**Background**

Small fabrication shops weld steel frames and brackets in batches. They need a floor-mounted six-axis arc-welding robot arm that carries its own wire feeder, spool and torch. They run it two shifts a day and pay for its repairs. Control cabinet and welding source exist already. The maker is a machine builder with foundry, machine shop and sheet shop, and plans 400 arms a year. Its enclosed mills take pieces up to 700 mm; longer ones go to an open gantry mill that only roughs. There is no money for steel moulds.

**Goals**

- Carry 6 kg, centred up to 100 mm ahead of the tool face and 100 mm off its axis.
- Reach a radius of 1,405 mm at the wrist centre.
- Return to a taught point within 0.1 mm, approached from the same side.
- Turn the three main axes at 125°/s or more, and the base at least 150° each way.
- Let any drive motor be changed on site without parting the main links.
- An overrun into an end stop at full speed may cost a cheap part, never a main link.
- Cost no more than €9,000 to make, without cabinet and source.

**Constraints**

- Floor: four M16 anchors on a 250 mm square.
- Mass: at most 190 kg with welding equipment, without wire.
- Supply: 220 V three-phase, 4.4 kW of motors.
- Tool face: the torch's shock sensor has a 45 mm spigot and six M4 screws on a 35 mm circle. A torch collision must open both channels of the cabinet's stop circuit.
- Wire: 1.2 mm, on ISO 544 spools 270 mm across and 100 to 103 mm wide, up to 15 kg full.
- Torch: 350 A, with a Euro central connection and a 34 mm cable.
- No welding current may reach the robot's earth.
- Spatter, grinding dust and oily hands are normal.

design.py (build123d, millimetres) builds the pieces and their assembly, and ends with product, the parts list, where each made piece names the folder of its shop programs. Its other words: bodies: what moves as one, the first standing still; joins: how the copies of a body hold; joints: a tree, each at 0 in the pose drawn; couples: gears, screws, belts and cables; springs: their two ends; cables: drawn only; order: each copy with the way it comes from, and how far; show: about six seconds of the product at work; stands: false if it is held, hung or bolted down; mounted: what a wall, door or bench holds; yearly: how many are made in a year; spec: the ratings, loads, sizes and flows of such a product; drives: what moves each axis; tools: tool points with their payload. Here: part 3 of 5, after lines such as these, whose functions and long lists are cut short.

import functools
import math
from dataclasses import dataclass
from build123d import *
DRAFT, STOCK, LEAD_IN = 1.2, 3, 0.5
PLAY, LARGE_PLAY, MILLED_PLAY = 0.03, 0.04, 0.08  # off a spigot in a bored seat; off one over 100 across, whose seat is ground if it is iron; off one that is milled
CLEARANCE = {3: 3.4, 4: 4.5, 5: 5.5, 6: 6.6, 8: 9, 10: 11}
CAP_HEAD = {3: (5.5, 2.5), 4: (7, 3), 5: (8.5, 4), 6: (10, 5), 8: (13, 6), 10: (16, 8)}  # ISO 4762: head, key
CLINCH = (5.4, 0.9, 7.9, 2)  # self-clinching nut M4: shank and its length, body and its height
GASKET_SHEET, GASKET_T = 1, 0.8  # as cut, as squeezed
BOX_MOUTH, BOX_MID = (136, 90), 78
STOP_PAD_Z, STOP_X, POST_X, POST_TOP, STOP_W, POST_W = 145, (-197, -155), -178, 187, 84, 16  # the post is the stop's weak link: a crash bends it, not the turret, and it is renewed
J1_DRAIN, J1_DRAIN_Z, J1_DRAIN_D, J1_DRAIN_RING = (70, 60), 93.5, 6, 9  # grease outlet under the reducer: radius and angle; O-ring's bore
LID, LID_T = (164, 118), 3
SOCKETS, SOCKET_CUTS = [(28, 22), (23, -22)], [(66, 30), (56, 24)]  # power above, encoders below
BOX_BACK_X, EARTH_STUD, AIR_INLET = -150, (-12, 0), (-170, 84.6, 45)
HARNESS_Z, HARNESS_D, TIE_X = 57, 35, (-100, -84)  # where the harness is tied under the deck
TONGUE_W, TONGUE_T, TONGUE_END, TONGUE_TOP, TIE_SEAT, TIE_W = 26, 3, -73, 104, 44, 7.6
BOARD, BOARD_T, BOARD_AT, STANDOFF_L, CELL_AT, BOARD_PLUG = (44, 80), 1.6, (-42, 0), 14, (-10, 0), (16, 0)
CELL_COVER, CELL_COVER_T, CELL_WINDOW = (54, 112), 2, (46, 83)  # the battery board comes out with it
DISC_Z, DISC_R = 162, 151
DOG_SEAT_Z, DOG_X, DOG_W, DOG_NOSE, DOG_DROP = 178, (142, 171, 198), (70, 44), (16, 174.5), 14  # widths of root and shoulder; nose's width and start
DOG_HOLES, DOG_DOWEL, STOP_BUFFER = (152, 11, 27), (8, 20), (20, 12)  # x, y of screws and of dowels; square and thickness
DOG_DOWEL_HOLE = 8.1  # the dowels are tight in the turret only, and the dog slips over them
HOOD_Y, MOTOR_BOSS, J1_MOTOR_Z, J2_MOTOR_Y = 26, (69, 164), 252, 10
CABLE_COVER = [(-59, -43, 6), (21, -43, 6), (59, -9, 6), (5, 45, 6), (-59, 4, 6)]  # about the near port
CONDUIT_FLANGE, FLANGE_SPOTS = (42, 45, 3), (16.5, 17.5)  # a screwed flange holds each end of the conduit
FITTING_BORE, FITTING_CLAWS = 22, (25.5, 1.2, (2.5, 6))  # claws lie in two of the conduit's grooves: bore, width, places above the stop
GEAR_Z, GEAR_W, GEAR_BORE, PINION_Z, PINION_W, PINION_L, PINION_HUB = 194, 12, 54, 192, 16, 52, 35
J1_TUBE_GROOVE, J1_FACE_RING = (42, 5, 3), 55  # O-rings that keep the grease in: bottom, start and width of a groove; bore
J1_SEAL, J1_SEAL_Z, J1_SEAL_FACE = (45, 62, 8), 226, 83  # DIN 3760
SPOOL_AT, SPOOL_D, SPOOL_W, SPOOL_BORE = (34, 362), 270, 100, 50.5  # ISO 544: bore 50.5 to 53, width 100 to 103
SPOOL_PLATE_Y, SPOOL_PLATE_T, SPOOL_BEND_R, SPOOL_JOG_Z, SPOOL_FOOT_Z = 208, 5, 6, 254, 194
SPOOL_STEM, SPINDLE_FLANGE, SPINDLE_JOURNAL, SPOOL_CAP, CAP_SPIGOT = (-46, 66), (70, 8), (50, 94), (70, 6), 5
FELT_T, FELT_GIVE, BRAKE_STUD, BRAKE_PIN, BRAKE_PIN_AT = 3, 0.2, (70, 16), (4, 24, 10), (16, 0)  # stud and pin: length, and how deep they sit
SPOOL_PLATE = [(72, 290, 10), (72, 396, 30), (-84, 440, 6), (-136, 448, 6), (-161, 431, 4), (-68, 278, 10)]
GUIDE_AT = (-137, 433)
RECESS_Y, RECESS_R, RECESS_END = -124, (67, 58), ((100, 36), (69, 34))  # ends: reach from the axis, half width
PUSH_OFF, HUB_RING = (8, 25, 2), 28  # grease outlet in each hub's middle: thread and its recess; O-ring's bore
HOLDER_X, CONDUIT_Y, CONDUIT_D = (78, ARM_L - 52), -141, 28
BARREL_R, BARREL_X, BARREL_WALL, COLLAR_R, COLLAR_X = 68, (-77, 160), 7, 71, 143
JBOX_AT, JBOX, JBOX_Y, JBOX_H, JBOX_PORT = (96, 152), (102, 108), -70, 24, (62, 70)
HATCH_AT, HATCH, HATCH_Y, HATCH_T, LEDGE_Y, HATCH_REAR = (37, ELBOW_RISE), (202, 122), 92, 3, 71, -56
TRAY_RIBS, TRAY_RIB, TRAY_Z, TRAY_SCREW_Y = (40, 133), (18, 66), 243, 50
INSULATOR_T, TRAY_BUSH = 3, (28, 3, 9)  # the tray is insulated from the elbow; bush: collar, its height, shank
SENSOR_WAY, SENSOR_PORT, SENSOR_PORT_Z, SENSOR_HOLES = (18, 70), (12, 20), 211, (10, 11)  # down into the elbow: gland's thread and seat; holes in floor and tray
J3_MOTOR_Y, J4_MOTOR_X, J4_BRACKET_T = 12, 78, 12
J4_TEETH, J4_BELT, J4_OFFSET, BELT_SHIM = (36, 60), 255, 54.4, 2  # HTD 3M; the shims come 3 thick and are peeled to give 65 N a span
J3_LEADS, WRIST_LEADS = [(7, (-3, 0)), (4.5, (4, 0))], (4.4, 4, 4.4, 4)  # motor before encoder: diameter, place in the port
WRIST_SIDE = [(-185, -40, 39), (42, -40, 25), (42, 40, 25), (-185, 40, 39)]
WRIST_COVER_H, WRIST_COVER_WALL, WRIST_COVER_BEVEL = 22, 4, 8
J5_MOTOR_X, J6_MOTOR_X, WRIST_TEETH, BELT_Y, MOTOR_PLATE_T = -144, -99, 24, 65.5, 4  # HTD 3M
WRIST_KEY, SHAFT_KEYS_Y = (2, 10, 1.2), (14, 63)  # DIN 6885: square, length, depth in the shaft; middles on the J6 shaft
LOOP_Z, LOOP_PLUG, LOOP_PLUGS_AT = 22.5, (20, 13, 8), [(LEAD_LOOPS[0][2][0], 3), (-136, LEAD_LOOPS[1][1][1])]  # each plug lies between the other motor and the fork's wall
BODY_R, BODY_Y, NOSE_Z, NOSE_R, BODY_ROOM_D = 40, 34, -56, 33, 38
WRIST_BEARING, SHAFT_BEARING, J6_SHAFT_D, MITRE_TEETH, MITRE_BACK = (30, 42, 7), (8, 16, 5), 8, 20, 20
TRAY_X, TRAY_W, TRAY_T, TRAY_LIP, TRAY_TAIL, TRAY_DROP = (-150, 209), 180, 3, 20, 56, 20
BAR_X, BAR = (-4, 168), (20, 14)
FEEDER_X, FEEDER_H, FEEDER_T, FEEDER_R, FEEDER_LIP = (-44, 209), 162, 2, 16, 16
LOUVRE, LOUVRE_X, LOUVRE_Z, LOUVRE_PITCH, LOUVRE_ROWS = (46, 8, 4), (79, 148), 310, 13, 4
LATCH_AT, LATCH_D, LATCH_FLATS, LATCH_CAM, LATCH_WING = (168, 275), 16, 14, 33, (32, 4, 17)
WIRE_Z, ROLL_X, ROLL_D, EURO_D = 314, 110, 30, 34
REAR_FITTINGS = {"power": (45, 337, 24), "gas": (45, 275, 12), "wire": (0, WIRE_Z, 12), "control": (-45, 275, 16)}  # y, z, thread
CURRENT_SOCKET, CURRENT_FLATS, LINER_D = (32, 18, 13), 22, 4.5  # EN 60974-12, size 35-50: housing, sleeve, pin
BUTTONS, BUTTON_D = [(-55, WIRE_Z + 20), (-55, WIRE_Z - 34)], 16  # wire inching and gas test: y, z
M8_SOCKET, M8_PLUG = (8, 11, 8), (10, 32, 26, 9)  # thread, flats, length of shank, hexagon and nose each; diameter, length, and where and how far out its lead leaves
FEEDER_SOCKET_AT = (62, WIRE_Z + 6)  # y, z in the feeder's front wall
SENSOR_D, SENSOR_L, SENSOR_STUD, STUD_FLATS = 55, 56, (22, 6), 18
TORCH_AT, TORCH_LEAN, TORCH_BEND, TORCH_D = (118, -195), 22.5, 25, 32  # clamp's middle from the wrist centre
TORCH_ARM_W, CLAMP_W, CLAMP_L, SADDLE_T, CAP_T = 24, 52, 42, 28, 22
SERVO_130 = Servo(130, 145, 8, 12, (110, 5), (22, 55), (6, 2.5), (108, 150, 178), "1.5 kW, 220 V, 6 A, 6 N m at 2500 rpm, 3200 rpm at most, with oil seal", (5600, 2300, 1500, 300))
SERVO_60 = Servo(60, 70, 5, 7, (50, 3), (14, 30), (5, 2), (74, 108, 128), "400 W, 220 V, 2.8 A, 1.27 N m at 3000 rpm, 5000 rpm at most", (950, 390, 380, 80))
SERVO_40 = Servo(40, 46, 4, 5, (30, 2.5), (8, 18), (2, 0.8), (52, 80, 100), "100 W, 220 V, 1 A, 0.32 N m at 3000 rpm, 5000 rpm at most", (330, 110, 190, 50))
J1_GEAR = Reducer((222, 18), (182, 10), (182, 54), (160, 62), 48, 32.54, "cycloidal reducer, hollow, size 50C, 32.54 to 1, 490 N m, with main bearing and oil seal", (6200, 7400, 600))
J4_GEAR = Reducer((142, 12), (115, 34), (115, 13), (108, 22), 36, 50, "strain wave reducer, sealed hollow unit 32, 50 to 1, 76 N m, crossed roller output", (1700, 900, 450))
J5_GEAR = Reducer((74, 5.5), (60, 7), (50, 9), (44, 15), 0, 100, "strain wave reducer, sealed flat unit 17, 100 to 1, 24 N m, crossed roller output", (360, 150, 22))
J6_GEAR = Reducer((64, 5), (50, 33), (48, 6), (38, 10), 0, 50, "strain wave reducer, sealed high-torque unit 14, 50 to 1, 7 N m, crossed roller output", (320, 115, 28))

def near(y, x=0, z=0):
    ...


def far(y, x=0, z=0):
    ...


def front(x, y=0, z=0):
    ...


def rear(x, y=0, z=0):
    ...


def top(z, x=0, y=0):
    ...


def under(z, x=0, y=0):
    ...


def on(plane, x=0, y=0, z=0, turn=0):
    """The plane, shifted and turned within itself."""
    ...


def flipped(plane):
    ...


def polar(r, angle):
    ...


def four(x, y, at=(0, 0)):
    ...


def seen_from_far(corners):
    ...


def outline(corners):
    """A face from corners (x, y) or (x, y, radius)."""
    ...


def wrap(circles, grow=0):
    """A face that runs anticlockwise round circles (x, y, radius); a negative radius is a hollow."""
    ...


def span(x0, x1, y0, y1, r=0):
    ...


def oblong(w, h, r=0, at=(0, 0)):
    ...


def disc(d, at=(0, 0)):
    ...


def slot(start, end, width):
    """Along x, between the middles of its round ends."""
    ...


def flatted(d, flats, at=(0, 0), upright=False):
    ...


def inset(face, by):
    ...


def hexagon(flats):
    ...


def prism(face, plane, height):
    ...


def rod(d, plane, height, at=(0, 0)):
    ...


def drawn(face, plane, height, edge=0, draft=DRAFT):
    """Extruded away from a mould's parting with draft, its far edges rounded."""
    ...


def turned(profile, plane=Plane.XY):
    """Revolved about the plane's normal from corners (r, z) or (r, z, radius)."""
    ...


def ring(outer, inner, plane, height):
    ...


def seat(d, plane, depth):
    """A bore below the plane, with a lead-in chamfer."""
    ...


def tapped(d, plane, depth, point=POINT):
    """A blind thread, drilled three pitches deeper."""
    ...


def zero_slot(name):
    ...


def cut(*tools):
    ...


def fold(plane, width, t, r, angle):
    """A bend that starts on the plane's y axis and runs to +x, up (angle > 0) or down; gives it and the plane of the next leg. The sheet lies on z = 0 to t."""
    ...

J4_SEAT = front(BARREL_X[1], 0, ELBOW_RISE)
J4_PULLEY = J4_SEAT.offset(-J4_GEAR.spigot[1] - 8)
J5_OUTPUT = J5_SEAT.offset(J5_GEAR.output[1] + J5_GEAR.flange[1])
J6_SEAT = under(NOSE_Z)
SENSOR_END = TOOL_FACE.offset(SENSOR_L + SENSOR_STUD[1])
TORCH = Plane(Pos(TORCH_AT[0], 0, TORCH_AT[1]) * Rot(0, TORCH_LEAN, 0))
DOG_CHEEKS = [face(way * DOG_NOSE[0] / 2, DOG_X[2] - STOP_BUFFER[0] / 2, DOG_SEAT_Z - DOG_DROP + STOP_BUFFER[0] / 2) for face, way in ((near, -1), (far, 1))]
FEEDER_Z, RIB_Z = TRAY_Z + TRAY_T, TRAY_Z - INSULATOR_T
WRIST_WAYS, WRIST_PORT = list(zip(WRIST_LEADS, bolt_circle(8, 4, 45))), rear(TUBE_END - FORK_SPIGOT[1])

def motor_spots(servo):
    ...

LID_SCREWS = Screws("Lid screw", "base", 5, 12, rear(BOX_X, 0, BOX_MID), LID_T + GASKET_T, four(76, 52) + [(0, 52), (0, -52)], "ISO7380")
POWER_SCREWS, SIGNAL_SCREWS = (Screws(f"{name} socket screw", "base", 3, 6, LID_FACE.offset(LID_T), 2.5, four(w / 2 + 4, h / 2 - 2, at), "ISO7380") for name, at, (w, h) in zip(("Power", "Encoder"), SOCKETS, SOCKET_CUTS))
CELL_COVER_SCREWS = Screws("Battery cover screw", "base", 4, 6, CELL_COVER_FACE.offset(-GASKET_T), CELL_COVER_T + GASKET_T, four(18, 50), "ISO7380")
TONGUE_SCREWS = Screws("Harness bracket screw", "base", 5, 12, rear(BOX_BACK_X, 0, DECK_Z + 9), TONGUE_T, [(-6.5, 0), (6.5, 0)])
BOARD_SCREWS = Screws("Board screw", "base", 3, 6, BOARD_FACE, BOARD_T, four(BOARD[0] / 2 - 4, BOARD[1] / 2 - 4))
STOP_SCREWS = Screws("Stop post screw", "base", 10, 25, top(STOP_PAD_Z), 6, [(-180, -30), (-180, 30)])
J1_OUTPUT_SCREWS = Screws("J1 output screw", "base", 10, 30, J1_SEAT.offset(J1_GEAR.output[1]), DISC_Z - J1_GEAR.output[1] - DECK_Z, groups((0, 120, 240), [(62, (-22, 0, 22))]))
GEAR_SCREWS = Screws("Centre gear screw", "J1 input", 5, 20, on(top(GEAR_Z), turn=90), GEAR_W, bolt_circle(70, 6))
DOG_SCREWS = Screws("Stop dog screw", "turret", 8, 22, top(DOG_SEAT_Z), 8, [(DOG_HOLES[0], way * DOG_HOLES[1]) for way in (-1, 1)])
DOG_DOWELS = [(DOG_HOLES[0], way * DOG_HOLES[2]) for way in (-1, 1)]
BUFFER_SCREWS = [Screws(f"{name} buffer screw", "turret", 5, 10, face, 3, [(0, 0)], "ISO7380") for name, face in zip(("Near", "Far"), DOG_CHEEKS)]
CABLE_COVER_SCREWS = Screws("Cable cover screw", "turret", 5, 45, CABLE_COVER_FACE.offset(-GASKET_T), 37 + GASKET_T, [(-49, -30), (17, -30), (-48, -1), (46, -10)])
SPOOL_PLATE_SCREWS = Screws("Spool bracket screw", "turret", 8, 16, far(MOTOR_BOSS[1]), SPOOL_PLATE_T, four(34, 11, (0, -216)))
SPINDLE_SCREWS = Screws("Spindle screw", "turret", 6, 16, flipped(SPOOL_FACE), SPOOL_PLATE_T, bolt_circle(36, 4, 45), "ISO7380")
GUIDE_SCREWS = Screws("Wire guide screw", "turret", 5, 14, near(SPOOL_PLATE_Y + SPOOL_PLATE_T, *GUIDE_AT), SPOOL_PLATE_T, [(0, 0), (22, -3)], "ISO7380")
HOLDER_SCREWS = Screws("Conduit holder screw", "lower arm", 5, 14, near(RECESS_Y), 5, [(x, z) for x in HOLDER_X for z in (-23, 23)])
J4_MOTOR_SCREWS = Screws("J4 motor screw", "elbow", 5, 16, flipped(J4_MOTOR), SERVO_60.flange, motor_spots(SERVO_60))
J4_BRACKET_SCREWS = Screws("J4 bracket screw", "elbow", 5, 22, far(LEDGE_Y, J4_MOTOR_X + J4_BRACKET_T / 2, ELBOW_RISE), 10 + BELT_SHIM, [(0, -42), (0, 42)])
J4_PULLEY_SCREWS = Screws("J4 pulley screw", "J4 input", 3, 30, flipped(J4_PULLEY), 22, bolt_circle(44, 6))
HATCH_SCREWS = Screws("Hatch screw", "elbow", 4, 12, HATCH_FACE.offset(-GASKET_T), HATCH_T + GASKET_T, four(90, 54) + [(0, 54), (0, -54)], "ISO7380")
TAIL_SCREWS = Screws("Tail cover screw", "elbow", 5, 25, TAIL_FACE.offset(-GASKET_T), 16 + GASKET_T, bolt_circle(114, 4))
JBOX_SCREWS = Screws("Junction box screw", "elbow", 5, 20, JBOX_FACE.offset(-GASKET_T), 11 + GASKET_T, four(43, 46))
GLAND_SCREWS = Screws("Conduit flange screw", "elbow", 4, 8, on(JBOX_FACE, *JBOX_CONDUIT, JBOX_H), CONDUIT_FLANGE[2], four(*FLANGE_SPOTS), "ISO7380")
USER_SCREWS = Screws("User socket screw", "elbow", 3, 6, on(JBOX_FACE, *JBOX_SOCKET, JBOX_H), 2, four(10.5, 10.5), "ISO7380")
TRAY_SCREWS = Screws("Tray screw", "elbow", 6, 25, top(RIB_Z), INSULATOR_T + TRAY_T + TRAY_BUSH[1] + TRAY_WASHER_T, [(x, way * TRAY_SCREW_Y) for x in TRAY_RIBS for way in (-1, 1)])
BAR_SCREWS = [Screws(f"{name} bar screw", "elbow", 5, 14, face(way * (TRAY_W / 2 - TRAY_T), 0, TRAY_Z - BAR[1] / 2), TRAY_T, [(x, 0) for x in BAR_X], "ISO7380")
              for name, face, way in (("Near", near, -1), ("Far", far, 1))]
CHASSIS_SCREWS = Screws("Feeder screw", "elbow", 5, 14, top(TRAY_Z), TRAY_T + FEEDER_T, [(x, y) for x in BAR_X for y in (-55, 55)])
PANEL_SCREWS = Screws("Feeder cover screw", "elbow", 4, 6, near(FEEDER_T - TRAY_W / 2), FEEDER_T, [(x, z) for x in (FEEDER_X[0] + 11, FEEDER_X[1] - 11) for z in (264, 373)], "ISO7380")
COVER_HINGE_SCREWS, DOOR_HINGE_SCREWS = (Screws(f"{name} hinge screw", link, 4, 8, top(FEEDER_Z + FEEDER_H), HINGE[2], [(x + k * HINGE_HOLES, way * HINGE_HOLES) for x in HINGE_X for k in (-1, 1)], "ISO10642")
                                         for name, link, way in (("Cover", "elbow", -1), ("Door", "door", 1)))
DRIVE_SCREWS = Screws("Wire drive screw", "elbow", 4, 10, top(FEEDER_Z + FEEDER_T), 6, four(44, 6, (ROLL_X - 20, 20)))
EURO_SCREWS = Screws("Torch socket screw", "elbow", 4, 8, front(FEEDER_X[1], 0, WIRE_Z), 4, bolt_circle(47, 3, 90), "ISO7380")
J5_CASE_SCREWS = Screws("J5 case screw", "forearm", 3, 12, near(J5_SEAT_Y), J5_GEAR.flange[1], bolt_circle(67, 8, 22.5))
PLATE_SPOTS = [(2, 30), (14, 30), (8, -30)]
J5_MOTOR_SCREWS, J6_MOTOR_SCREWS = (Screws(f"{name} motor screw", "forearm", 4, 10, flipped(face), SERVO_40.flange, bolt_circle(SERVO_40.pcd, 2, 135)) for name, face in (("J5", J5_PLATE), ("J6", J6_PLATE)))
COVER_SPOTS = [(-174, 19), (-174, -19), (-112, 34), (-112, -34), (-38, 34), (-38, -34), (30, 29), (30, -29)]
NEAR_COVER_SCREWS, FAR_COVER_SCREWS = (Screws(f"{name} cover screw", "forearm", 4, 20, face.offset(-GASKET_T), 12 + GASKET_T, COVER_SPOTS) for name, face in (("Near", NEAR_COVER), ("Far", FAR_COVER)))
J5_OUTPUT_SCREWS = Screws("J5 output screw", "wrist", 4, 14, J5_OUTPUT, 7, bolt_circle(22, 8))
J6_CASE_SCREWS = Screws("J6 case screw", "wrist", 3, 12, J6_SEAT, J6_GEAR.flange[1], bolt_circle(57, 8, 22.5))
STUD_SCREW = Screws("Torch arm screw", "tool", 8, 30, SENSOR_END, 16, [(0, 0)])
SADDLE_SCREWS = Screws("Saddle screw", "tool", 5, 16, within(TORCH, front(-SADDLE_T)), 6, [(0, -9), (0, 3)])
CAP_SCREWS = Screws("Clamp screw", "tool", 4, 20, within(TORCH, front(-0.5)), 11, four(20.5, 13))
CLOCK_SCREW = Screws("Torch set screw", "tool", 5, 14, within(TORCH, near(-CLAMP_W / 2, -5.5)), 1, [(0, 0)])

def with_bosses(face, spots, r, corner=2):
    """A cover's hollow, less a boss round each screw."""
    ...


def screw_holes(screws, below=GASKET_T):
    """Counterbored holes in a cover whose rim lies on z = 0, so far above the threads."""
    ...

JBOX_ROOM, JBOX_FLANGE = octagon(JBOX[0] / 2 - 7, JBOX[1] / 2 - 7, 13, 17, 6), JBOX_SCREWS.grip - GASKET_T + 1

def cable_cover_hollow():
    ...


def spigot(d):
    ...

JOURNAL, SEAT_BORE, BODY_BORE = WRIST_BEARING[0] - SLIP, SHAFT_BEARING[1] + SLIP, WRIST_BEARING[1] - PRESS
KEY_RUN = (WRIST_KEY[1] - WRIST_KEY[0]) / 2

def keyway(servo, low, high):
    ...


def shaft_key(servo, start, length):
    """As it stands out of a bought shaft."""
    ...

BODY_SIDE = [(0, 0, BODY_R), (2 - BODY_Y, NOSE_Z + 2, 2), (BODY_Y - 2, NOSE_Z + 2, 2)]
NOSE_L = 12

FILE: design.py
def make_wrist_body():
    with BuildPart() as body:
        add(prism(wrap(BODY_SIDE), near(BODY_Y), 2 * BODY_Y))
        cut(ring(120, 2 * NOSE_R, top(NOSE_Z), NOSE_L))
        cut(seat(J5_GEAR.output[0], near(-BODY_Y), BODY_Y + J5_OUTPUT.origin.Y), seat(BODY_BORE, far(BODY_Y), WRIST_BEARING[2]))
        cut(rod(BODY_ROOM_D, J5_OUTPUT.offset(J5_OUTPUT_SCREWS.grip), 60), seat(J6_GEAR.spigot[0], J6_SEAT, J6_GEAR.spigot[1] + 0.5), rod(28, top(-25), 15))
        cut(*J5_OUTPUT_SCREWS.holes(), *J6_CASE_SCREWS.threads(), zero_slot("J5 body"), zero_slot("J6 body"))
    return body.part


POST = span(STOP_X[0] + 2, POST_X, -POST_W / 2, POST_W / 2, 2)
POST_FOOT, POST_FOOT_H = span(*STOP_X, -STOP_W / 2, STOP_W / 2, 4), 16


def make_stop_post():
    with BuildPart() as post:
        extrude(POST_FOOT, POST_FOOT_H)
        extrude(POST, POST_TOP - STOP_PAD_Z)
        cut(*screw_holes(STOP_SCREWS, below=0))
    return post.part


DOG_HALF = [(DOG_X[0], -DOG_W[0] / 2, 3), (DOG_HOLES[0] + 9, -DOG_W[0] / 2, 6), (DOG_NOSE[1], -DOG_W[1] / 2, 2), (DOG_NOSE[1], -DOG_NOSE[0] / 2, 3), (DOG_X[2], -DOG_NOSE[0] / 2, 1)]
DOG = outline(DOG_HALF + seen_from_far(DOG_HALF)[::-1])


def make_stop_dog():
    with BuildPart() as dog:
        extrude(DOG, DOG_SCREWS.grip)
        extrude(DOG & span(DOG_X[1], DOG_X[2], -DOG_W[0], DOG_W[0]), DOG_DROP, dir=(0, 0, -1))
        with Locations(DOG_SCREWS.spots):
            Hole(CLEARANCE[DOG_SCREWS.d] / 2)
        with Locations(DOG_DOWELS):
            Hole(DOG_DOWEL_HOLE / 2)
        cut(rod(BUFFER_SCREWS[0].d, on(DOG_CHEEKS[0], 0, -DOG_SEAT_Z), -DOG_NOSE[0]))
    return dog.part


EAR_X = LEDGE_Y + BELT_SHIM - J4_OFFSET  # the ears stand on shim washers, which set the belt's tension
J4_BRACKET = [(-32, -32, 4), (EAR_X, -32, 3.2), (EAR_X, -47.5), (EAR_X + 10, -47.5), (EAR_X + 10, -32, 3.2), (33, -32, 1), (33, 32, 1), (EAR_X + 10, 32, 3.2), (EAR_X + 10, 47.5), (EAR_X, 47.5), (EAR_X, 32, 3.2), (-32, 32, 4)]


def make_j4_bracket():
    with BuildPart() as bracket:
        extrude(outline(J4_BRACKET), J4_BRACKET_T)
        cut(seat(SERVO_60.spigot[0], under(0), J4_BRACKET_T), *[rod(5, top(0), J4_BRACKET_T, spot) for spot in J4_MOTOR_SCREWS.spots])
        cut(*[rod(CLEARANCE[5], front(EAR_X, y, J4_BRACKET_T / 2), 10) for _, y in J4_BRACKET_SCREWS.spots])
    return bracket.part


BAR_END = TRAY_W / 2 - TRAY_T
BAR_SIDE = [(-BAR_END, -BAR[1]), (BAR_END, -BAR[1]), (BAR_END, 0, 3.5), (-BAR_END, 0, 3.5)]


def make_cross_bar():
    with BuildPart() as bar:
        extrude(outline(BAR_SIDE), BAR[0])
        cut(*[rod(5, near(0, x, BAR[0] / 2), BAR[1]) for _, x in CHASSIS_SCREWS.spots[:2]])
        cut(*[tapped(5, face(way * BAR_END, -BAR[1] / 2, BAR[0] / 2), BAR_SCREWS[0].depth, 118) for face, way in ((rear, -1), (front, 1))])
    return bar.part


def torch_arm_side():
    high, low, slot = SENSOR_END.origin.Z + 3, SENSOR_END.origin.Z - STUD_SCREW.grip, STUD_FLATS / 2 + PLAY
    end = [TORCH.from_local_coords((-SADDLE_T, 0, z)) for z in (-17, 11)]
    knee = lambda p, z: p.X - (z - p.Z) / math.tan(math.radians(TORCH_LEAN))
    return [(-16, low, 2), (knee(end[0], low), low, 12), (end[0].X, end[0].Z), (end[1].X, end[1].Z), (knee(end[1], high), high, 12), (-16, high, 2)], slot

def make_torch_arm():
    corners, slot = torch_arm_side()
    with BuildPart() as arm:
        add(prism(outline(corners), near(TORCH_ARM_W / 2), TORCH_ARM_W))
        cut(prism(oblong(2 * slot, 2 * TORCH_ARM_W), flipped(SENSOR_END), 5), *STUD_SCREW.holes(), *SADDLE_SCREWS.threads(point=118))
    return arm.part


def clamp_half(thickness):
    """Seen along the torch, on the side of +x."""
    return outline([(0.5, -CLAMP_W / 2), (thickness, -CLAMP_W / 2, 6), (thickness, CLAMP_W / 2, 6), (0.5, CLAMP_W / 2)]) - disc(TORCH_D)


def in_torch(tools):
    return [TORCH.location.inverse() * tool for tool in tools]


def make_saddle():
    with BuildPart() as saddle:
        add(prism(clamp_half(SADDLE_T), on(top(-CLAMP_L / 2), turn=180), CLAMP_L))
        cut(*in_torch(SADDLE_SCREWS.holes(sunk=10) + CAP_SCREWS.threads() + CLOCK_SCREW.threads(through=14)))
    return saddle.part


def make_clamp_cap():
    with BuildPart() as cap:
        add(prism(clamp_half(CAP_T), top(-CLAMP_L / 2), CLAMP_L))
        cut(*in_torch(CAP_SCREWS.holes(sunk=14)))
    return cap.part


# ==== Sheet pieces. Each *_flat gives the cut outline with its holes.
def pierced(face, *holes):
    return face.cut(*holes).faces()[0]


def clearances(screws, at=(0, 0)):
    return [disc(CLEARANCE[screws.d], (at[0] + x, at[1] + y)) for x, y in screws.spots]


def plate(flat, thickness, drilled_holes=()):
    with BuildPart() as sheet:
        extrude(flat, thickness, dir=(0, 0, 1))
        for spot, d in drilled_holes:
            with Locations(spot):
                Hole(d / 2)
    return sheet.part


STANDOFF_D = 4.2
CELL_COVER_SPOTS = [(BOARD_AT[0] + x, y) for x, y in CELL_COVER_SCREWS.spots]
LID_THREADS = [(spot, 3) for spot in POWER_SCREWS.spots + SIGNAL_SCREWS.spots] + [(spot, CELL_COVER_SCREWS.d) for spot in CELL_COVER_SPOTS]
LID_SEATS = [(EARTH_STUD, 5)]


def lid_flat():
    return pierced(oblong(*LID, 5), *clearances(LID_SCREWS), *[oblong(*size, 2, at) for at, size in zip(SOCKETS, SOCKET_CUTS)], oblong(*CELL_WINDOW, 2, BOARD_AT))


def make_lid():
    return plate(lid_flat(), LID_T, LID_THREADS + LID_SEATS)


def lid_gasket_flat():
    return pierced(oblong(*LID, 5), oblong(*BOX_MOUTH, 10), *clearances(LID_SCREWS), *clearances(CELL_COVER_SCREWS, BOARD_AT))


def make_lid_gasket():
    return plate(lid_gasket_flat(), GASKET_SHEET)


def battery_cover_flat():
    return pierced(oblong(*CELL_COVER, 4), *clearances(CELL_COVER_SCREWS))


def make_battery_cover():
    return plate(battery_cover_flat(), CELL_COVER_T, [(spot, STANDOFF_D) for spot in BOARD_SCREWS.spots])


def battery_gasket_flat():
    return pierced(battery_cover_flat(), oblong(*CELL_WINDOW, 2))


def make_battery_gasket():
    return plate(battery_gasket_flat(), GASKET_SHEET)


def insulator_flat():
    return pierced(oblong(TRAY_RIB[0] + 6, 2 * TRAY_RIB[1] + 4, 3), *[disc(CLEARANCE[6], (0, y)) for _, y in TRAY_SCREWS.spots[:2]])


def make_tray_insulator():
    return plate(insulator_flat(), INSULATOR_T)


def wrist_gasket_flat():
    return pierced(outline(WRIST_SIDE), with_bosses(inset(outline(WRIST_SIDE), WRIST_COVER_WALL), COVER_SPOTS, 6.5), *clearances(NEAR_COVER_SCREWS))


def make_wrist_gasket():
    return plate(wrist_gasket_flat(), GASKET_SHEET)


def hatch_flat():
    return pierced(oblong(*HATCH, 8), *clearances(HATCH_SCREWS))


def make_hatch():
    return plate(hatch_flat(), HATCH_T)


def hatch_gasket_flat():
    return pierced(hatch_flat(), oblong(HATCH[0] - 16, HATCH[1] - 24, 14))


def make_hatch_gasket():
    return plate(hatch_gasket_flat(), GASKET_SHEET)


def tail_gasket_flat():
    return pierced(disc(2 * BARREL_R - 1), disc(100), *clearances(TAIL_SCREWS))


def make_tail_gasket():
    return plate(tail_gasket_flat(), GASKET_SHEET)


def junction_gasket_flat():
    return pierced(oblong(*JBOX, 9), JBOX_ROOM, *clearances(JBOX_SCREWS))


def make_junction_gasket():
    return plate(junction_gasket_flat(), GASKET_SHEET)


def cable_gasket_flat():
    return pierced(outline(CABLE_COVER), cable_cover_hollow(), *clearances(CABLE_COVER_SCREWS))


def make_cable_gasket():
    return plate(cable_gasket_flat(), GASKET_SHEET)


TONGUE_Z, TONGUE_X = HARNESS_Z + HARNESS_D / 2 + 1.5, BOX_BACK_X + TONGUE_T  # its underside, and where its flat part starts
TONGUE_SIDES = (-TONGUE_W / 2, TONGUE_W / 2)


def harness_bracket_legs():
    """Tongue, and upright with x running up from the bend."""
    rise = TONGUE_Z + 2 * TONGUE_T
    upright = outline([(0, TONGUE_SIDES[0]), (TONGUE_TOP - rise, TONGUE_SIDES[0], 3), (TONGUE_TOP - rise, TONGUE_SIDES[1], 3), (0, TONGUE_SIDES[1])])
    notches = [p for x in TIE_X for p in ((x - 4.3, -TIE_SEAT / 2 - 2), (x - 4.3, -TIE_SEAT / 2), (x + 4.3, -TIE_SEAT / 2), (x + 4.3, -TIE_SEAT / 2 - 2))]  # they keep the ties in place
    half = [(TONGUE_X, TONGUE_SIDES[0]), (TIE_X[0] - 24, TONGUE_SIDES[0], 5), (TIE_X[0] - 12, -TIE_SEAT / 2 - 2, 5), *notches, (TONGUE_END, -TIE_SEAT / 2 - 2, 3)]
    tongue = outline(half + seen_from_far(half)[::-1])
    return tongue, pierced(upright, *[disc(CLEARANCE[5], (TONGUE_SCREWS.face.origin.Z - rise, y)) for y, _ in TONGUE_SCREWS.spots])


def make_harness_bracket():
    t, (tongue, upright) = TONGUE_T, harness_bracket_legs()
    bend, wall = fold(on(top(TONGUE_Z, TONGUE_X), turn=180), TONGUE_SIDES, t, t, 90)
    with BuildPart() as bracket:
        add([prism(tongue, top(TONGUE_Z), t), bend, prism(upright, wall, t)])
    return bracket.part


MOTOR_PLATE_THREADS = [(spot, 4) for spot in seen_from_far(J5_MOTOR_SCREWS.spots)]


def motor_plate_flat():
    half = [(-22, 22, 4), (-4, 22, 2), (-4, 35, 2), (22, 35, 2)]
    return pierced(outline(seen_from_far(half) + half[::-1]), disc(SERVO_40.spigot[0] + 0.3), *[oblong(CLEARANCE[4] + 2.5, CLEARANCE[4], 2.2, spot) for spot in PLATE_SPOTS])


def make_motor_plate():
    return plate(motor_plate_flat(), MOTOR_PLATE_T, MOTOR_PLATE_THREADS)


JOG = SPOOL_BEND_R + SPOOL_PLATE_T
JOG_L, STEM_TOP = SPOOL_PLATE_Y + SPOOL_PLATE_T - MOTOR_BOSS[1] - 2 * JOG, SPOOL_JOG_Z + SPOOL_BEND_R


def spool_bracket_legs():
    """Foot and upright, as seen from the near side."""
    foot = outline([(SPOOL_STEM[0], SPOOL_FOOT_Z, 5), (SPOOL_STEM[1], SPOOL_FOOT_Z, 5), (SPOOL_STEM[1], SPOOL_JOG_Z - JOG), (SPOOL_STEM[0], SPOOL_JOG_Z - JOG)])
    upright = outline([(SPOOL_STEM[0], STEM_TOP), (SPOOL_STEM[1], STEM_TOP), (SPOOL_STEM[1], STEM_TOP + 14), *SPOOL_PLATE, (SPOOL_STEM[0], STEM_TOP + 14)])
    return pierced(foot, *[disc(CLEARANCE[8], p) for p in seen_from_far(SPOOL_PLATE_SCREWS.spots)]), pierced(upright, *clearances(SPINDLE_SCREWS, SPOOL_AT), *clearances(GUIDE_SCREWS, GUIDE_AT))


def make_spool_bracket():
    t, (foot, upright) = SPOOL_PLATE_T, spool_bracket_legs()
    first, jog = fold(Plane((0, MOTOR_BOSS[1], SPOOL_JOG_Z - JOG), (0, 0, 1), (0, 1, 0)), SPOOL_STEM, t, SPOOL_BEND_R, 90)
    second, _ = fold(on(jog, JOG_L), SPOOL_STEM, t, SPOOL_BEND_R, -90)
    with BuildPart() as bracket:
        add([prism(foot, near(MOTOR_BOSS[1] + t), t), first, prism(span(0, JOG_L, *SPOOL_STEM), jog, t), second, prism(upright, near(SPOOL_PLATE_Y + t), t)])
    return bracket.part


TRAY_HALF, TRAY_LEG = TRAY_W / 2 - 2 * TRAY_T, TRAY_LIP - 2 * TRAY_T  # flat parts; the inside radius is one thickness
LIP_GAP, LIP_MITRE = 2, 6


def tray_top():
    return pierced(span(*TRAY_X, -TRAY_HALF, TRAY_HALF), *[disc(TRAY_BUSH[2] + 0.4, spot) for spot in TRAY_SCREWS.spots], *clearances(CHASSIS_SCREWS), disc(SENSOR_HOLES[1], SENSOR_WAY),
                   *[oblong(10, 22, 4.9, (x, y + 6)) for x, y in DRIVE_SCREWS.spots[::2]])


def tray_tail():
    return pierced(span(0, TRAY_TAIL, -TRAY_HALF, TRAY_HALF), *[disc(CLEARANCE[6], (TRAY_TAIL - 18, y)) for y in (-30, 30)])


def lip(plane, length, mitre, way):
    """A downturned edge of the tray, on the +y (way = 1) or -y side of a panel that starts at x = 0."""
    along = sorted((-way * LIP_GAP, -way * length))
    bend, leg = fold(on(plane, 0, way * TRAY_HALF, turn=way * 90), along, TRAY_T, TRAY_T, -90)
    return [bend, prism(outline([(0, -way * LIP_GAP), (TRAY_LEG, -way * (LIP_GAP + mitre)), (TRAY_LEG, -way * length), (0, -way * length)]), leg, TRAY_T)]


def make_tray():
    bend, tail = fold(on(top(0, TRAY_X[0]), turn=180), (-TRAY_HALF, TRAY_HALF), TRAY_T, TRAY_T, -TRAY_DROP)
    with BuildPart() as tray:
        add([prism(tray_top(), top(0), TRAY_T), bend, prism(tray_tail(), tail, TRAY_T)])
        for way in (-1, 1):
            add(lip(top(0, TRAY_X[0]), TRAY_X[1] - TRAY_X[0], 0, way) + lip(tail, TRAY_TAIL, LIP_MITRE, way))
        cut(*[rod(CLEARANCE[5], near(TRAY_W, x, -BAR[1] / 2), 2 * TRAY_W) for x in BAR_X])
    return tray.part


WALL_HALF, WALL_H, LIP_SPAN = TRAY_W / 2 - 3 * FEEDER_T, FEEDER_H - 3 * FEEDER_T, (6, 132)  # flat parts; the inside radius is one thickness
FLOOR_X = FEEDER_X[0] + 2 * FEEDER_T, FEEDER_X[1] - 2 * FEEDER_T


def chassis_floor():
    return pierced(span(*FLOOR_X, -WALL_HALF, WALL_HALF), *clearances(CHASSIS_SCREWS), *DRIVE_SCREWS.clinch_holes(), *[disc(TRAY_BUSH[0] + 4, spot) for spot in TRAY_SCREWS.spots], disc(SENSOR_HOLES[0], SENSOR_WAY))


def chassis_wall(way):
    """The front (way = 1) or rear wall; x runs up it from the floor's bend."""
    holes = [(0, WIRE_Z, EURO_D), (*FEEDER_SOCKET_AT, M8_SOCKET[0]), *[(y, z, BUTTON_D) for y, z in BUTTONS]] if way > 0 else REAR_FITTINGS.values()
    blank = outline([(0, -WALL_HALF), (WALL_H, -WALL_HALF, 12), (WALL_H, WALL_HALF, 12), (0, WALL_HALF)])
    nuts = [(y, WIRE_Z + z, CLINCH[0]) for y, z in EURO_SCREWS.spots if way > 0]
    place = lambda y, z: (z - FEEDER_Z - 2 * FEEDER_T, way * y)
    fittings = [flatted(d + 0.4, CURRENT_FLATS + 0.4, place(y, z), True) if (y, z, d) == REAR_FITTINGS["power"] else disc(d + 0.4, place(y, z)) for y, z, d in holes]
    return pierced(blank, *fittings, *[disc(d, place(y, z)) for y, z, d in nuts])


def chassis_lip(way, side):
    """x runs out from its bend; those on the near side take the cover's screws."""
    lip = span(0, FEEDER_LIP, *sorted(-side * v for v in LIP_SPAN))
    holes = [disc(CLINCH[0], (x - FLOOR_X[0], -side * (z - FEEDER_Z - 2 * FEEDER_T))) for x, z in PANEL_SCREWS.spots[:2]]
    return pierced(lip, *holes) if way * side < 0 else lip


def make_feeder_chassis():
    t = FEEDER_T
    with BuildPart() as chassis:
        add(prism(chassis_floor(), top(FEEDER_Z), t))
        for way, x in zip((-1, 1), FLOOR_X):
            bend, wall = fold(on(top(FEEDER_Z, x), turn=90 - 90 * way), (-WALL_HALF, WALL_HALF), t, t, 90)
            add([bend, prism(chassis_wall(way), wall, t)])
            for side in (-1, 1):
                along = sorted(-side * v for v in LIP_SPAN)
                corner, leg = fold(on(wall, 0, side * WALL_HALF, turn=side * 90), along, t, t, 90)
                add([corner, prism(chassis_lip(way, side), leg, t)])
    return chassis.part


PANEL_GAP = 0.5  # from the middle to each half of the top
PANEL_SIDE, PANEL_TOP = FEEDER_H - FEEDER_R - FEEDER_T, TRAY_W / 2 - FEEDER_R - FEEDER_T - PANEL_GAP  # flat parts
LOUVRES = [(x, LOUVRE_Z + k * LOUVRE_PITCH) for x in LOUVRE_X for k in range(LOUVRE_ROWS)]


def louvre(plane):
    """A hood that is open toward the plane's -y."""
    length, width, high = LOUVRE
    hood = prism(outline([(-width / 2, 0), (width / 2, 0), (-width / 2, high)]), front(-length / 2), length)
    return plane * (hood & prism(outline([(-length / 2, 0), (length / 2, 0), (0, length / 2)]), near(width), 2 * width))


PANEL_BLANK = span(*FEEDER_X, FEEDER_Z, FEEDER_Z + PANEL_SIDE)
LATCH_HOLE = flatted(LATCH_D + 0.3, LATCH_FLATS + 0.3, LATCH_AT)


def feeder_panel(holes, louvres=()):
    """Side and half the top, on the near side."""
    t, side = FEEDER_T, near(FEEDER_T - TRAY_W / 2)
    along = (-FEEDER_X[1], -FEEDER_X[0])
    bend, roof = fold(on(side, 0, FEEDER_Z + PANEL_SIDE, turn=90), along, t, FEEDER_R, -90)
    with BuildPart() as panel:
        add([prism(pierced(PANEL_BLANK, *holes), side, t), bend, prism(span(0, PANEL_TOP, *along), roof, t)])
        if louvres:
            add([louvre(on(side, *spot, t)) for spot in louvres])
            cut(*[louvre(on(side, *spot)) for spot in louvres])
        cut(*[prism(hole, COVER_HINGE_SCREWS.face, -t) for hole in COVER_HINGE_SCREWS.clinch_holes()])
    return panel.part


def make_feeder_cover():
    return feeder_panel(clearances(PANEL_SCREWS), LOUVRES)


def make_feeder_door():
    with BuildPart() as door:
        add(feeder_panel([LATCH_HOLE]).mirror(Plane.XZ))
    return door.part


def make_battery_board():
    return plate(oblong(*BOARD), BOARD_T, [(spot, 3.2) for spot in BOARD_SCREWS.spots])


# ==== Bought parts
def solid(*adds, less=()):
    with BuildPart() as part:
        add(list(adds))
        if less:
            cut(*less)
    return part.part


def stepped(*steps):
    """A round body on z from (diameter, from, to)."""
    return [rod(d, top(low), high - low) for d, low, high in steps]


@functools.cache
def make_screw(standard, d, length):
    shank, key = [(0, -length), (0.4 * d, -length), (d / 2, 0.1 * d - length)], CAP_HEAD[d][1]
    if standard == "ISO4762":
        r, high = CAP_HEAD[d][0] / 2, d
        head = [(d / 2, 0), (r, 0), (r, 0.9 * d), (r - 0.1 * d, d)]
    elif standard == "ISO7380":
        r, high, key = (0.95 * d if d < 6 else 5.25), 0.55 * d, key - 0.5 - 0.5 * (d > 4)
        head = [(d / 2, 0), (r, 0), (r, 0.08 * d), (0.75 * r, 0.75 * high, 0.5 * d), (0.42 * d, high)]
    else:
        high, key = 0, key - 0.5 - 0.5 * (d > 4)
        head = [(d / 2, -0.62 * d), (1.12 * d, 0)]
    return solid(turned([*shank, *head, (0, high)]), less=[prism(hexagon(key), top(high), -0.5 * d if standard == "ISO4762" else -0.35 * d)])


@functools.cache
def make_washer(outer, inner, thickness):
    return solid(ring(outer, inner, top(0), thickness))


@functools.cache
def make_clinch_nut():
    shank, length, body, high = CLINCH
    return solid(*stepped((shank, -length, 0), (body, 0, high)), less=stepped((4, -length, high)))


def make_earth_stud():
    return solid(turned([(0, 0), (2.5, 0), (2.5, 11.4), (1.9, 12), (0, 12)]))


def make_earth_nut():  # ISO 4032 M5
    return solid(prism(hexagon(8), top(0), 4.7) & turned([(2.5, 0), (4, 0), (4.7, 0.55), (4.7, 4.15), (4, 4.7), (2.5, 4.7)]))


@functools.cache
def make_o_ring(bore, cord):
    return solid(Solid.make_torus((bore + cord) / 2, cord / 2))


def servo_section(servo):
    half, notch = servo.size / 2, servo.pcd / 2 * math.sqrt(0.5) - CAP_HEAD[servo.screw][0] / 2 - 0.5
    quarter = [(half, -notch, 1), (half, notch, 1), (notch, notch, CAP_HEAD[servo.screw][0] / 2), (notch, half, 1)][1:]
    return outline([(x * c - y * s, x * s + y * c, r) for c, s in ((1, 0), (0, 1), (-1, 0), (0, -1)) for x, y, r in quarter])


def servo_leads(servo):
    """Where the power and the encoder lead leave, in the motor's frame."""
    half, at = servo.size / 2, -servo.lengths[0] - 14
    if servo.size < 80:
        return [(half + 3.2, y, at + 9) for y in (-4, 4)]
    return [(half + 17, y * servo.size / 6, at + 26) for y in (-1, 1)]


@functools.cache
def make_stator(servo):
    size, stator, journal = servo.size, servo.lengths[0], servo.shaft[0] + 4
    with BuildPart() as case:
        add([prism(oblong(size, size, size / 12), under(0), servo.flange), prism(servo_section(servo), under(0), stator), rod(2 * spigot(servo.spigot[0]), top(0), servo.spigot[1])])
        cut(*stepped((journal + 0.1, -stator, 10), (0.5 * size + 1, 8 - stator, -servo.flange - 4)), *[rod(CLEARANCE[servo.screw], under(0), servo.flange, spot) for spot in motor_spots(servo)])
        if size >= 80:
            cut(ring(servo.spigot[0] + 8, servo.spigot[0] + 2.4, under(0), 1.6))  # O-ring groove
    return case.part


@functools.cache
def make_rotor(servo):
    (d, length), (stator, brake, _) = servo.shaft, servo.lengths
    with BuildPart() as rotor:
        add(stepped((d, 0, length), (d + 4, -brake, 8 if servo is SERVO_130 else servo.spigot[1] + 0.5), (0.5 * servo.size, 8.5 - stator, -servo.flange - 4.5)))
        add(shaft_key(servo, length - 3, -0.6 * length))
        if servo.size >= 80:
            cut(rod(6, top(length), -16))
    return rotor.part


@functools.cache
def make_brake(servo):
    half, (stator, brake, _) = servo.size / 2, servo.lengths
    at = -stator - 14
    with BuildPart() as housing:
        add(prism(servo_section(servo), under(-stator), brake - stator))
        if servo.size >= 80:  # sockets with angled plugs
            add([part for x, y, z in servo_leads(servo) for part in (rod(22, front(half - 1, y, at), 29), rod(18, top(at, x, y), z - at))])
        else:
            add(prism(span(half - 1, half + (4.5 if half < 30 else 6.5), -6 - 2 * (half > 20), 6 + 2 * (half > 20)), top(at - 9), 18))
        cut(*stepped((servo.shaft[0] + 4.1, -brake, -stator)))
    return housing.part


@functools.cache
def make_encoder(servo):
    _, brake, end = servo.lengths
    return solid(drawn(disc(0.74 * servo.size), under(-brake), end - brake, servo.size / 20), less=[rod(0.6 * servo.size, under(-brake), end - brake - 3)])


def ring_groove(gear):
    return gear.spigot[0] - 5, -min(gear.spigot[1] / 2, 8)  # O-ring's bore, and where it lies


def make_reducer_case(gear, screws, bore_from, bore):
    (od, t), (d, depth), (nose, high) = gear.flange, gear.spigot, gear.nose
    with BuildPart() as case:
        add(turned([(0, -depth), (d / 2 - LEAD_IN, -depth), (spigot(d), LEAD_IN - depth), (spigot(d), 0), (od / 2, 0), (od / 2, t - 0.5), (od / 2 - 0.5, t), (nose / 2, t), (nose / 2, high), (0, high)]))
        cut(*stepped((gear.output[0] + 0.1, bore_from, high), (bore, -depth, high)), *[rod(CLEARANCE[screws.d], top(0), t, spot) for spot in screws.spots])
        if d > 100:
            cut(ring(d + 1, ring_groove(gear)[0], top(ring_groove(gear)[1] - 2.1), 4.2))
    return case.part


def make_reducer_output(gear, screws, low, *hollows):
    d, high = gear.output
    with BuildPart() as output:
        add(turned([(0, low), (spigot(d), low), (spigot(d), high - LEAD_IN), (d / 2 - LEAD_IN, high), (0, high)]))
        cut(*[rod(screws.d, top(high), -screws.depth, spot) for spot in screws.spots], *stepped(*hollows))
    return output.part


def make_input_gear(servo, face):
    """The keyed input of a cycloidal reducer, in the motor's frame."""
    d, length = servo.shaft
    return solid(*stepped((d + 14, 10, length + 4), (20, length, length + face)), less=[*stepped((d, 10, length), (CLEARANCE[6], length, length + face)), keyway(servo, 10, length)])


def face_groove(gear, bore, spot=(0, 0)):
    return ring(bore + 5, bore - 0.6, top(gear.output[1], *spot), -1.6)


def make_j1_output():
    drain = polar(J1_DRAIN[0], -J1_DRAIN[1])
    return solid(make_reducer_output(J1_GEAR, J1_OUTPUT_SCREWS, 0.1, (62.1, 0, 30.1), (J1_GEAR.bore, 0, 70)),
                 less=[face_groove(J1_GEAR, J1_FACE_RING), face_groove(J1_GEAR, J1_DRAIN_RING, drain), rod(J1_DRAIN_D, top(0), 70, drain)])


def make_hub_output(gear, screws, low, deep):
    """The grease leaves through its middle."""
    return solid(make_reducer_output(gear, screws, low + 0.1, (20.2, low, deep), (10, deep, 50)), less=[face_groove(gear, HUB_RING)])


def make_j1_input():
    high = DISC_Z - GEAR_Z
    return solid(*stepped((62, high, 30), (82, high, high + 10), (GEAR_BORE - PLAY, high - 5, high)), less=[*stepped((J1_GEAR.bore, -50, 40)), *[rod(5, top(high), 10, spot) for spot in GEAR_SCREWS.spots]])


def make_j4_input():
    low = J4_PULLEY.origin.X - J4_SEAT.origin.X
    return solid(*stepped((50, low, 12)), less=[*stepped((J4_GEAR.bore, low, 20)), *[rod(3, top(low), J4_PULLEY_SCREWS.depth, spot) for spot in J4_PULLEY_SCREWS.spots]])


def make_j5_case():
    (od, t), (d, depth) = J5_GEAR.flange, J5_GEAR.spigot
    return solid(*stepped((od, 0, t), (d - PLAY, t, t + depth), (J5_GEAR.nose[0], -3.5, 0)),
                 less=[*stepped((J5_GEAR.output[0] + 0.1, 4, 20), (12.1, -4, 5)), *[rod(CLEARANCE[3], top(0), t, spot) for spot in J5_CASE_SCREWS.spots]])


def make_j5_output():
    high = J5_GEAR.flange[1] + J5_GEAR.output[1]
    return solid(*stepped((J5_GEAR.output[0] - PLAY, 4.1, high)), less=[*stepped((12.1, 4, 11)), *[rod(4, top(high), -J5_OUTPUT_SCREWS.depth, spot) for spot in J5_OUTPUT_SCREWS.spots]])


def make_j5_input():
    return solid(*stepped((12, -6.5, 10.8), (J6_SHAFT_D, -21.5, 0)), shaft_key(SERVO_40, -19.5, WRIST_KEY[1]))


def make_j6_input():
    back = NOSE_Z + MITRE_BACK
    return solid(*stepped((12, back, -6.2), (J6_SHAFT_D, back - 12, back)), shaft_key(SERVO_40, back - 11, WRIST_KEY[1]))


def belt_radius(teeth):
    return 3 * teeth / math.tau  # HTD 3M


def belt_path(teeth, centres):
    """Length of a belt's pitch line, and the point that lies s along it and h outside it. The pulleys turn about the origin and about x = centres."""
    r1, r2 = map(belt_radius, teeth)
    a = math.asin((r1 - r2) / centres)
    run, round2 = centres * math.cos(a), r2 * (math.pi - 2 * a)

    def point(s, h):
        if s < run:
            return (r1 + h) * math.sin(a) + s * math.cos(a), (r1 + h) * math.cos(a) - s * math.sin(a)
        if s < run + round2:
            t = math.pi / 2 - a - (s - run) / r2
            return centres + (r2 + h) * math.cos(t), (r2 + h) * math.sin(t)
        if s < 2 * run + round2:
            s -= run + round2
            return centres + (r2 + h) * math.sin(a) - s * math.cos(a), -(r2 + h) * math.cos(a) - s * math.sin(a)
        t = a - math.pi / 2 - (s - 2 * run - round2) / r1
        return (r1 + h) * math.cos(t), (r1 + h) * math.sin(t)

    return 2 * run + round2 + r1 * (math.pi + 2 * a), point


def belt_teeth(teeth, centres):
    length, point = belt_path(teeth, centres)
    count = round(length / 3)
    return [[point((k + 0.5) * length / count + u, h) for u, h in ((-0.9, -0.4), (-0.5, -1.5), (0.5, -1.5), (0.9, -0.4))] for k in range(count)]


def make_belt(teeth, centres, width):
    back = wrap([(0, 0, belt_radius(teeth[0]) + 0.8), (centres, 0, belt_radius(teeth[1]) + 0.8)])
    inside = Wire.make_polygon([p for tooth in belt_teeth(teeth, centres) for p in tooth])
    return solid(prism(Face(back.outer_wire(), [inside]), top(-width / 2), width))


def groove_angle(teeth, centres, which):
    """Where the belt's outermost tooth lies on pulley 0 or 1."""
    middles = [((t[1][0] + t[2][0]) / 2 - which * centres, (t[1][1] + t[2][1]) / 2) for t in belt_teeth(teeth, centres)]
    x, y = (max if which else min)(middles)
    return math.degrees(math.atan2(y, x))


@functools.cache
def make_pulley(teeth, bore, hub, hub_l, face, phase, keyed_for=None):
    """The hub's end lies on z = 0; a flange 1 thick stands on each side of the teeth."""
    r = belt_radius(teeth) - 0.4
    corners = [polar(radius, phase + 360 * k / teeth + math.degrees(u / r)) for k in range(teeth) for u, radius in ((-1.05, r), (-0.7, r - 1.3), (0.7, r - 1.3), (1.05, r))]
    with BuildPart() as pulley:
        add([*stepped((hub, 0, hub_l), (2 * r + 4, hub_l, hub_l + 1), (2 * r + 4, hub_l + face + 1, hub_l + face + 2)), prism(outline(corners), top(hub_l + 1), face)])
        cut(*stepped((bore, 0, hub_l + face + 2)))
        if keyed_for:  # the key drives; two set screws keep it in place
            cut(keyway(keyed_for, 0, hub_l + face + 2), rod(3, rear(0, 0, hub_l / 2), hub), rod(3, far(0, 0, hub_l / 2), hub))
        else:  # bolts to the reducer's hollow input
            cut(*stepped((50, 0, 4)), *[rod(CLEARANCE[3], top(0), 40, spot) for spot in J4_PULLEY_SCREWS.spots])
    return pulley.part


@functools.cache
def make_set_screws(d, bore, length, z):
    faces = rear(-bore / 2, 0, z), far(bore / 2, 0, z)
    return solid(*[rod(d, face, length) for face in faces], less=[prism(hexagon(d / 2), face.offset(length), -length / 2) for face in faces])


MITRE_SCREW_Z = MITRE_BACK - 3.5


@functools.cache
def make_mitre_gear():
    """Module 1; the cone's apex is the origin, the hub lies toward +z."""
    cone, inner = MITRE_TEETH / 2 * math.sqrt(2), 0.7
    base = cone * math.cos(math.radians(20))
    roll = lambda r: math.sqrt(max((r / base) ** 2 - 1, 0)) - math.acos(min(base / r, 1))
    flank = [((cone + h) * ((math.pi / 2 - 0.12) / (2 * cone) + roll(cone) - roll(cone + h)), h) for h in (-1.6, -0.8, -0.4, 0, 0.5, 0.95)]
    place = lambda w, h, f: Vector(cone + h, w * math.sqrt(2), cone - h) * (f / math.sqrt(2))
    section = lambda f: Wire.make_polygon([place(w, h, f) for w, h in flank + [(-w, h) for w, h in flank[::-1]]])
    tooth, heel, toe = Solid.make_loft([section(inner), section(1)], ruled=True), place(0, -1.3, 1.01), place(0, -1.3, inner - 0.01)
    with BuildPart() as gear:
        add(turned([(J6_SHAFT_D / 2, toe.Z), (toe.X, toe.Z), (heel.X, heel.Z), (8, heel.Z + 1.5), (8, MITRE_BACK), (J6_SHAFT_D / 2, MITRE_BACK)]))
        add([tooth.rotate(Axis.Z, 360 * k / MITRE_TEETH) for k in range(MITRE_TEETH)])
        cut(keyway(SERVO_40, 0, MITRE_BACK), rod(3, rear(0, 0, MITRE_SCREW_Z), 10), rod(3, far(0, 0, MITRE_SCREW_Z), 10))
    return gear.part


@functools.cache
def make_bearing_ring(sizes, outer):
    bore, od, width = sizes
    split = bore + 0.325 * (od - bore)
    if outer:
        return solid(ring(od, split + 0.4, top(0), width), ring(od, split - 0.6, top(width / 2 - 1), 2))
    return solid(ring(split, bore, top(0), width), less=[ring(od, split - 0.8, top(width / 2 - 1.05), 2.1)])


@functools.cache
def make_key():
    return solid(prism(slot(-KEY_RUN, KEY_RUN, WRIST_KEY[0]), top(0), WRIST_KEY[0]))


@functools.cache
def make_dowel(d, length):
    return solid(turned([(0, 0), (0.4 * d, 0), (d / 2, 0.1 * d), (d / 2, length - 0.1 * d), (0.4 * d, length), (0, length)]))


def make_shaft_seal():
    """Its back lies on z = 0; its lip and open side look to +z."""
    d, od, w = J1_SEAL[0], J1_SEAL[1] + 0.25, J1_SEAL[2]  # its rubber coat is so much over the seat
    return solid(turned([(d / 2 + 1, 0), (od / 2, 0), (od / 2, w), (od / 2 - 1.5, w), (od / 2 - 1.5, 2), (d / 2 + 2.5, 2), (d / 2 + 2.5, w - 1), (d / 2 + 1, w - 1), (d / 2 - 0.2, w - 2.5), (d / 2 + 1, w - 4)]))


@functools.cache
def make_grease_nipple():  # DIN 71412 A M6
    return solid(*stepped((6, -5.5, 0)), prism(hexagon(7), top(0), 3), turned([(0, 3), (2.2, 3), (2.2, 6), (3.25, 7.8, 1), (2.2, 10.5), (0, 10.5)]))


@functools.cache
def make_screw_plug():
    return solid(*stepped((6, -6, 0), (10, 0, 3)), less=[prism(hexagon(3), top(3), -3)])


@functools.cache
def make_drain_plug():
    return solid(*stepped((8, -8, 0)), less=[prism(hexagon(4), top(0), -4)])


@functools.cache
def make_buffer(d, high, stud, length):
    return solid(*stepped((stud, -length, 0)), drawn(disc(d), top(0), high, 2))


@functools.cache
def make_stop_buffer():
    (square, thick), grip = STOP_BUFFER, BUFFER_SCREWS[0].grip
    return solid(prism(oblong(square, square, 1), top(0), thick), less=stepped((CLEARANCE[5], 0, grip), (10, grip, thick)))


def make_brake_stud():
    return solid(turned([(0, 0), (4, 0), (4, 0.6 - BRAKE_STUD[0]), (3.4, -BRAKE_STUD[0]), (0, -BRAKE_STUD[0])]))


def make_knurled_nut():  # DIN 466 M8
    return solid(*stepped((16, 0, 10.4), (32, 10.4, 18.4)), less=stepped((8, 0, 18.4)))


def make_gland():
    cap = turned([(0, 5.5), (8.4, 5.5), (8.35, 16), (7.95, 17.1), (6, 22), (0, 22)])
    return solid(*stepped((SENSOR_PORT[0], -8, 5.5)), prism(hexagon(15), top(0), 3.5), cap, less=stepped((6.5, -8, 22)))


CURRENT_SLEEVE = [(CURRENT_SOCKET[1], -30, 11), (CURRENT_SOCKET[1] + 4, 3, 7)]  # the housing is moulded round its collar

def make_current_housing():
    shank = prism(flatted(REAR_FITTINGS["power"][2], CURRENT_FLATS), under(0), 16)
    return solid(drawn(disc(CURRENT_SOCKET[0]), top(0), 14, 1.5), shank, less=stepped(*CURRENT_SLEEVE, (CURRENT_SOCKET[2] + 2, 11, 14)))


def make_current_socket():
    return solid(*stepped(*CURRENT_SLEEVE), less=stepped((CURRENT_SOCKET[2], -15, 11)))


@functools.cache
def make_loop_plug():
    """Plug and socket, mated; its two ways run along x."""
    length, width, high = LOOP_PLUG
    return solid(prism(oblong(length, width, 1), top(SERVO_40.size / 2 - LOOP_Z), high), less=[rod(WRIST_LEADS[0], front(-length / 2, y), length) for _, (y, _) in WRIST_WAYS[:2]])


@functools.cache
def make_fitting(flange, high, d, length, bore=0, hexagonal=False):
    """A panel fitting or bush: its flange stands on z = 0, its shank points to -z."""
    head = prism(hexagon(flange), top(0), high) if hexagonal else drawn(disc(flange), top(0), high, min(high / 3, 1.5))
    return solid(head, *stepped((d, -length, 0)), less=stepped((bore, -length, high)) if bore else ())


@functools.cache
def make_grommet(d, length, *ways, lip=2.5):
    """It is 0.3 over its hole; a way is (diameter, place)."""
    return solid(make_fitting(d + 2 * lip, 3, d + 0.3, length), less=[rod(way, top(3), -length - 3, spot) for way, spot in ways])


@functools.cache
def make_cable_tie():
    """Drawn tight round the harness and the tongue above it."""
    edge = [(TIE_SEAT / 2 - 0.1, z, 0.1) for z in (TONGUE_Z + 0.1, TONGUE_Z + TONGUE_T - 0.1)]
    loop = [(0, HARNESS_Z, HARNESS_D / 2), *edge, *[(-y, z, r) for y, z, r in edge[::-1]]]
    return solid(prism(pierced(wrap(loop, 1.6), wrap(loop)), front(-TIE_W / 2), TIE_W), prism(oblong(7.6, 11.8, 1, (HARNESS_D / 2 + 4.3, HARNESS_Z - 3)), front(-6), 12))


@functools.cache
def make_lock_nut(d):
    return solid(prism(hexagon(d + 4), top(0), 3), less=stepped((d, 0, 3)))


@functools.cache
def make_base_socket(power):
    """The power socket has pins and a key above; the encoders' is smaller, and has bushes and a keyway below."""
    w, h = SOCKET_CUTS[not power]
    locks = [(way * (w / 2 + 4), 0) for way in (-1, 1)]  # for the plug's locking screws
    with BuildPart() as socket:
        add([prism(oblong(w + 16, h + 4, 3), top(0), POWER_SCREWS.grip), prism(oblong(w - 1, h - 1, 2), top(4), -26), *[rod(6, top(0), 4, spot) for spot in locks]])
        cut(prism(oblong(w - 5, h - 5, 1), top(4), -14), *[rod(CLEARANCE[3], top(0), 3, spot) for spot in four(w / 2 + 4, h / 2 - 2)], *[rod(3, top(0), 4, spot) for spot in locks])
        if power:
            add([rod(2.5, top(-10), 10, (6 * i - 21, 5.5 * j - 8.25)) for i in range(8) for j in range(4)] + [prism(oblong(4, 2, at=(20, h / 2 - 3.4)), top(-10), 13)])
        else:
            add(prism(oblong(w - 9, h - 9, 2), top(-10), 12))
            cut(*[rod(1.2, top(2), -8, (4 * i - 18, 3 * j - 4.5)) for i in range(10) for j in range(4)], prism(oblong(3, 2, at=(-16, 4.5 - h / 2)), top(2), -12))
    return socket.part


@functools.cache
def make_ring_terminal():
    return solid(rod(10, top(0), 1), prism(span(-2.5, 2.5, 0, 16), top(0), 1), less=[rod(5.3, top(0), 1)])


def make_battery():
    return solid(prism(oblong(17, 57, 1), top(0), 8), rod(14.5, near(25, 0, 8.5), 50))


@functools.cache
def make_conduit_holder():
    high = RECESS_Y - CONDUIT_Y
    return solid(prism(oblong(18, 56, 6), top(0), HOLDER_SCREWS.grip), rod(2 * high - 0.4, front(-10, 0, high), 20), prism(oblong(16, 20), top(0), 8),
                 less=[rod(CONDUIT_D, front(-11, 0, high), 22), *[rod(CLEARANCE[5], top(0), 6, (0, y)) for _, y in HOLDER_SCREWS.spots[:2]]])


def make_conduit_flange(hole, tip, stop, mouth):
    claw, width, places = FITTING_CLAWS
    with BuildPart() as flange:
        add([prism(oblong(*CONDUIT_FLANGE[:2], 3), top(0), CONDUIT_FLANGE[2]), *stepped((CONDUIT_D + 5, 0, mouth), (hole - 0.2, tip, 0))])
        cut(*stepped((FITTING_BORE, tip, mouth), (CONDUIT_D, stop, mouth)), *[rod(CLEARANCE[4], top(0), 4, spot) for spot in GLAND_SCREWS.spots])
        add([ring(CONDUIT_D, claw, top(stop + z), width) for z in places])
    return flange.part


def make_user_socket():
    return solid(prism(oblong(27, 27, 3), top(0), USER_SCREWS.grip), *stepped((19.6, -10, 0), (22, 0, 9)), less=[*stepped((17, 4, 9)), *[rod(CLEARANCE[3], top(0), 3, spot) for spot in USER_SCREWS.spots]])


def make_spool():
    r, w, hub = SPOOL_D / 2, SPOOL_W, SPOOL_BORE / 2
    ribs = [p for rib in (r - 40, r - 22, r - 4) for p in ((rib - 1, 3), (rib, 0), (rib + 3, 0), (rib + 4, 3))]
    half = [(hub, 0), (hub + 14, 0), (hub + 15, 3), *ribs, (r, 6), (72, 6)]
    return solid(turned(half + [(x, w - z) for x, z in half[::-1]]), less=[ring(136, 2 * hub + 8, top(8), w - 16)])


def make_wire_guide():
    with BuildPart() as guide:
        add(prism(outline([(-12, -8, 2), (42, -14, 2), (46, 12, 4), (38, 19, 4), (30, 11, 2), (-8, 11, 2)]), under(0), 70))
        add([rod(20, on(Plane((-1, 8, -58), (0, 0, 1), (-0.45, 0.9, 0))), 25), rod(9, far(8, 20, -58), 15)])
        cut(rod(4, Plane((12, -18, -58), (0, 0, 1), (-0.45, 0.9, 0)), 70), *[rod(5, top(0), -GUIDE_SCREWS.depth, spot) for spot in GUIDE_SCREWS.spots])
    return guide.part
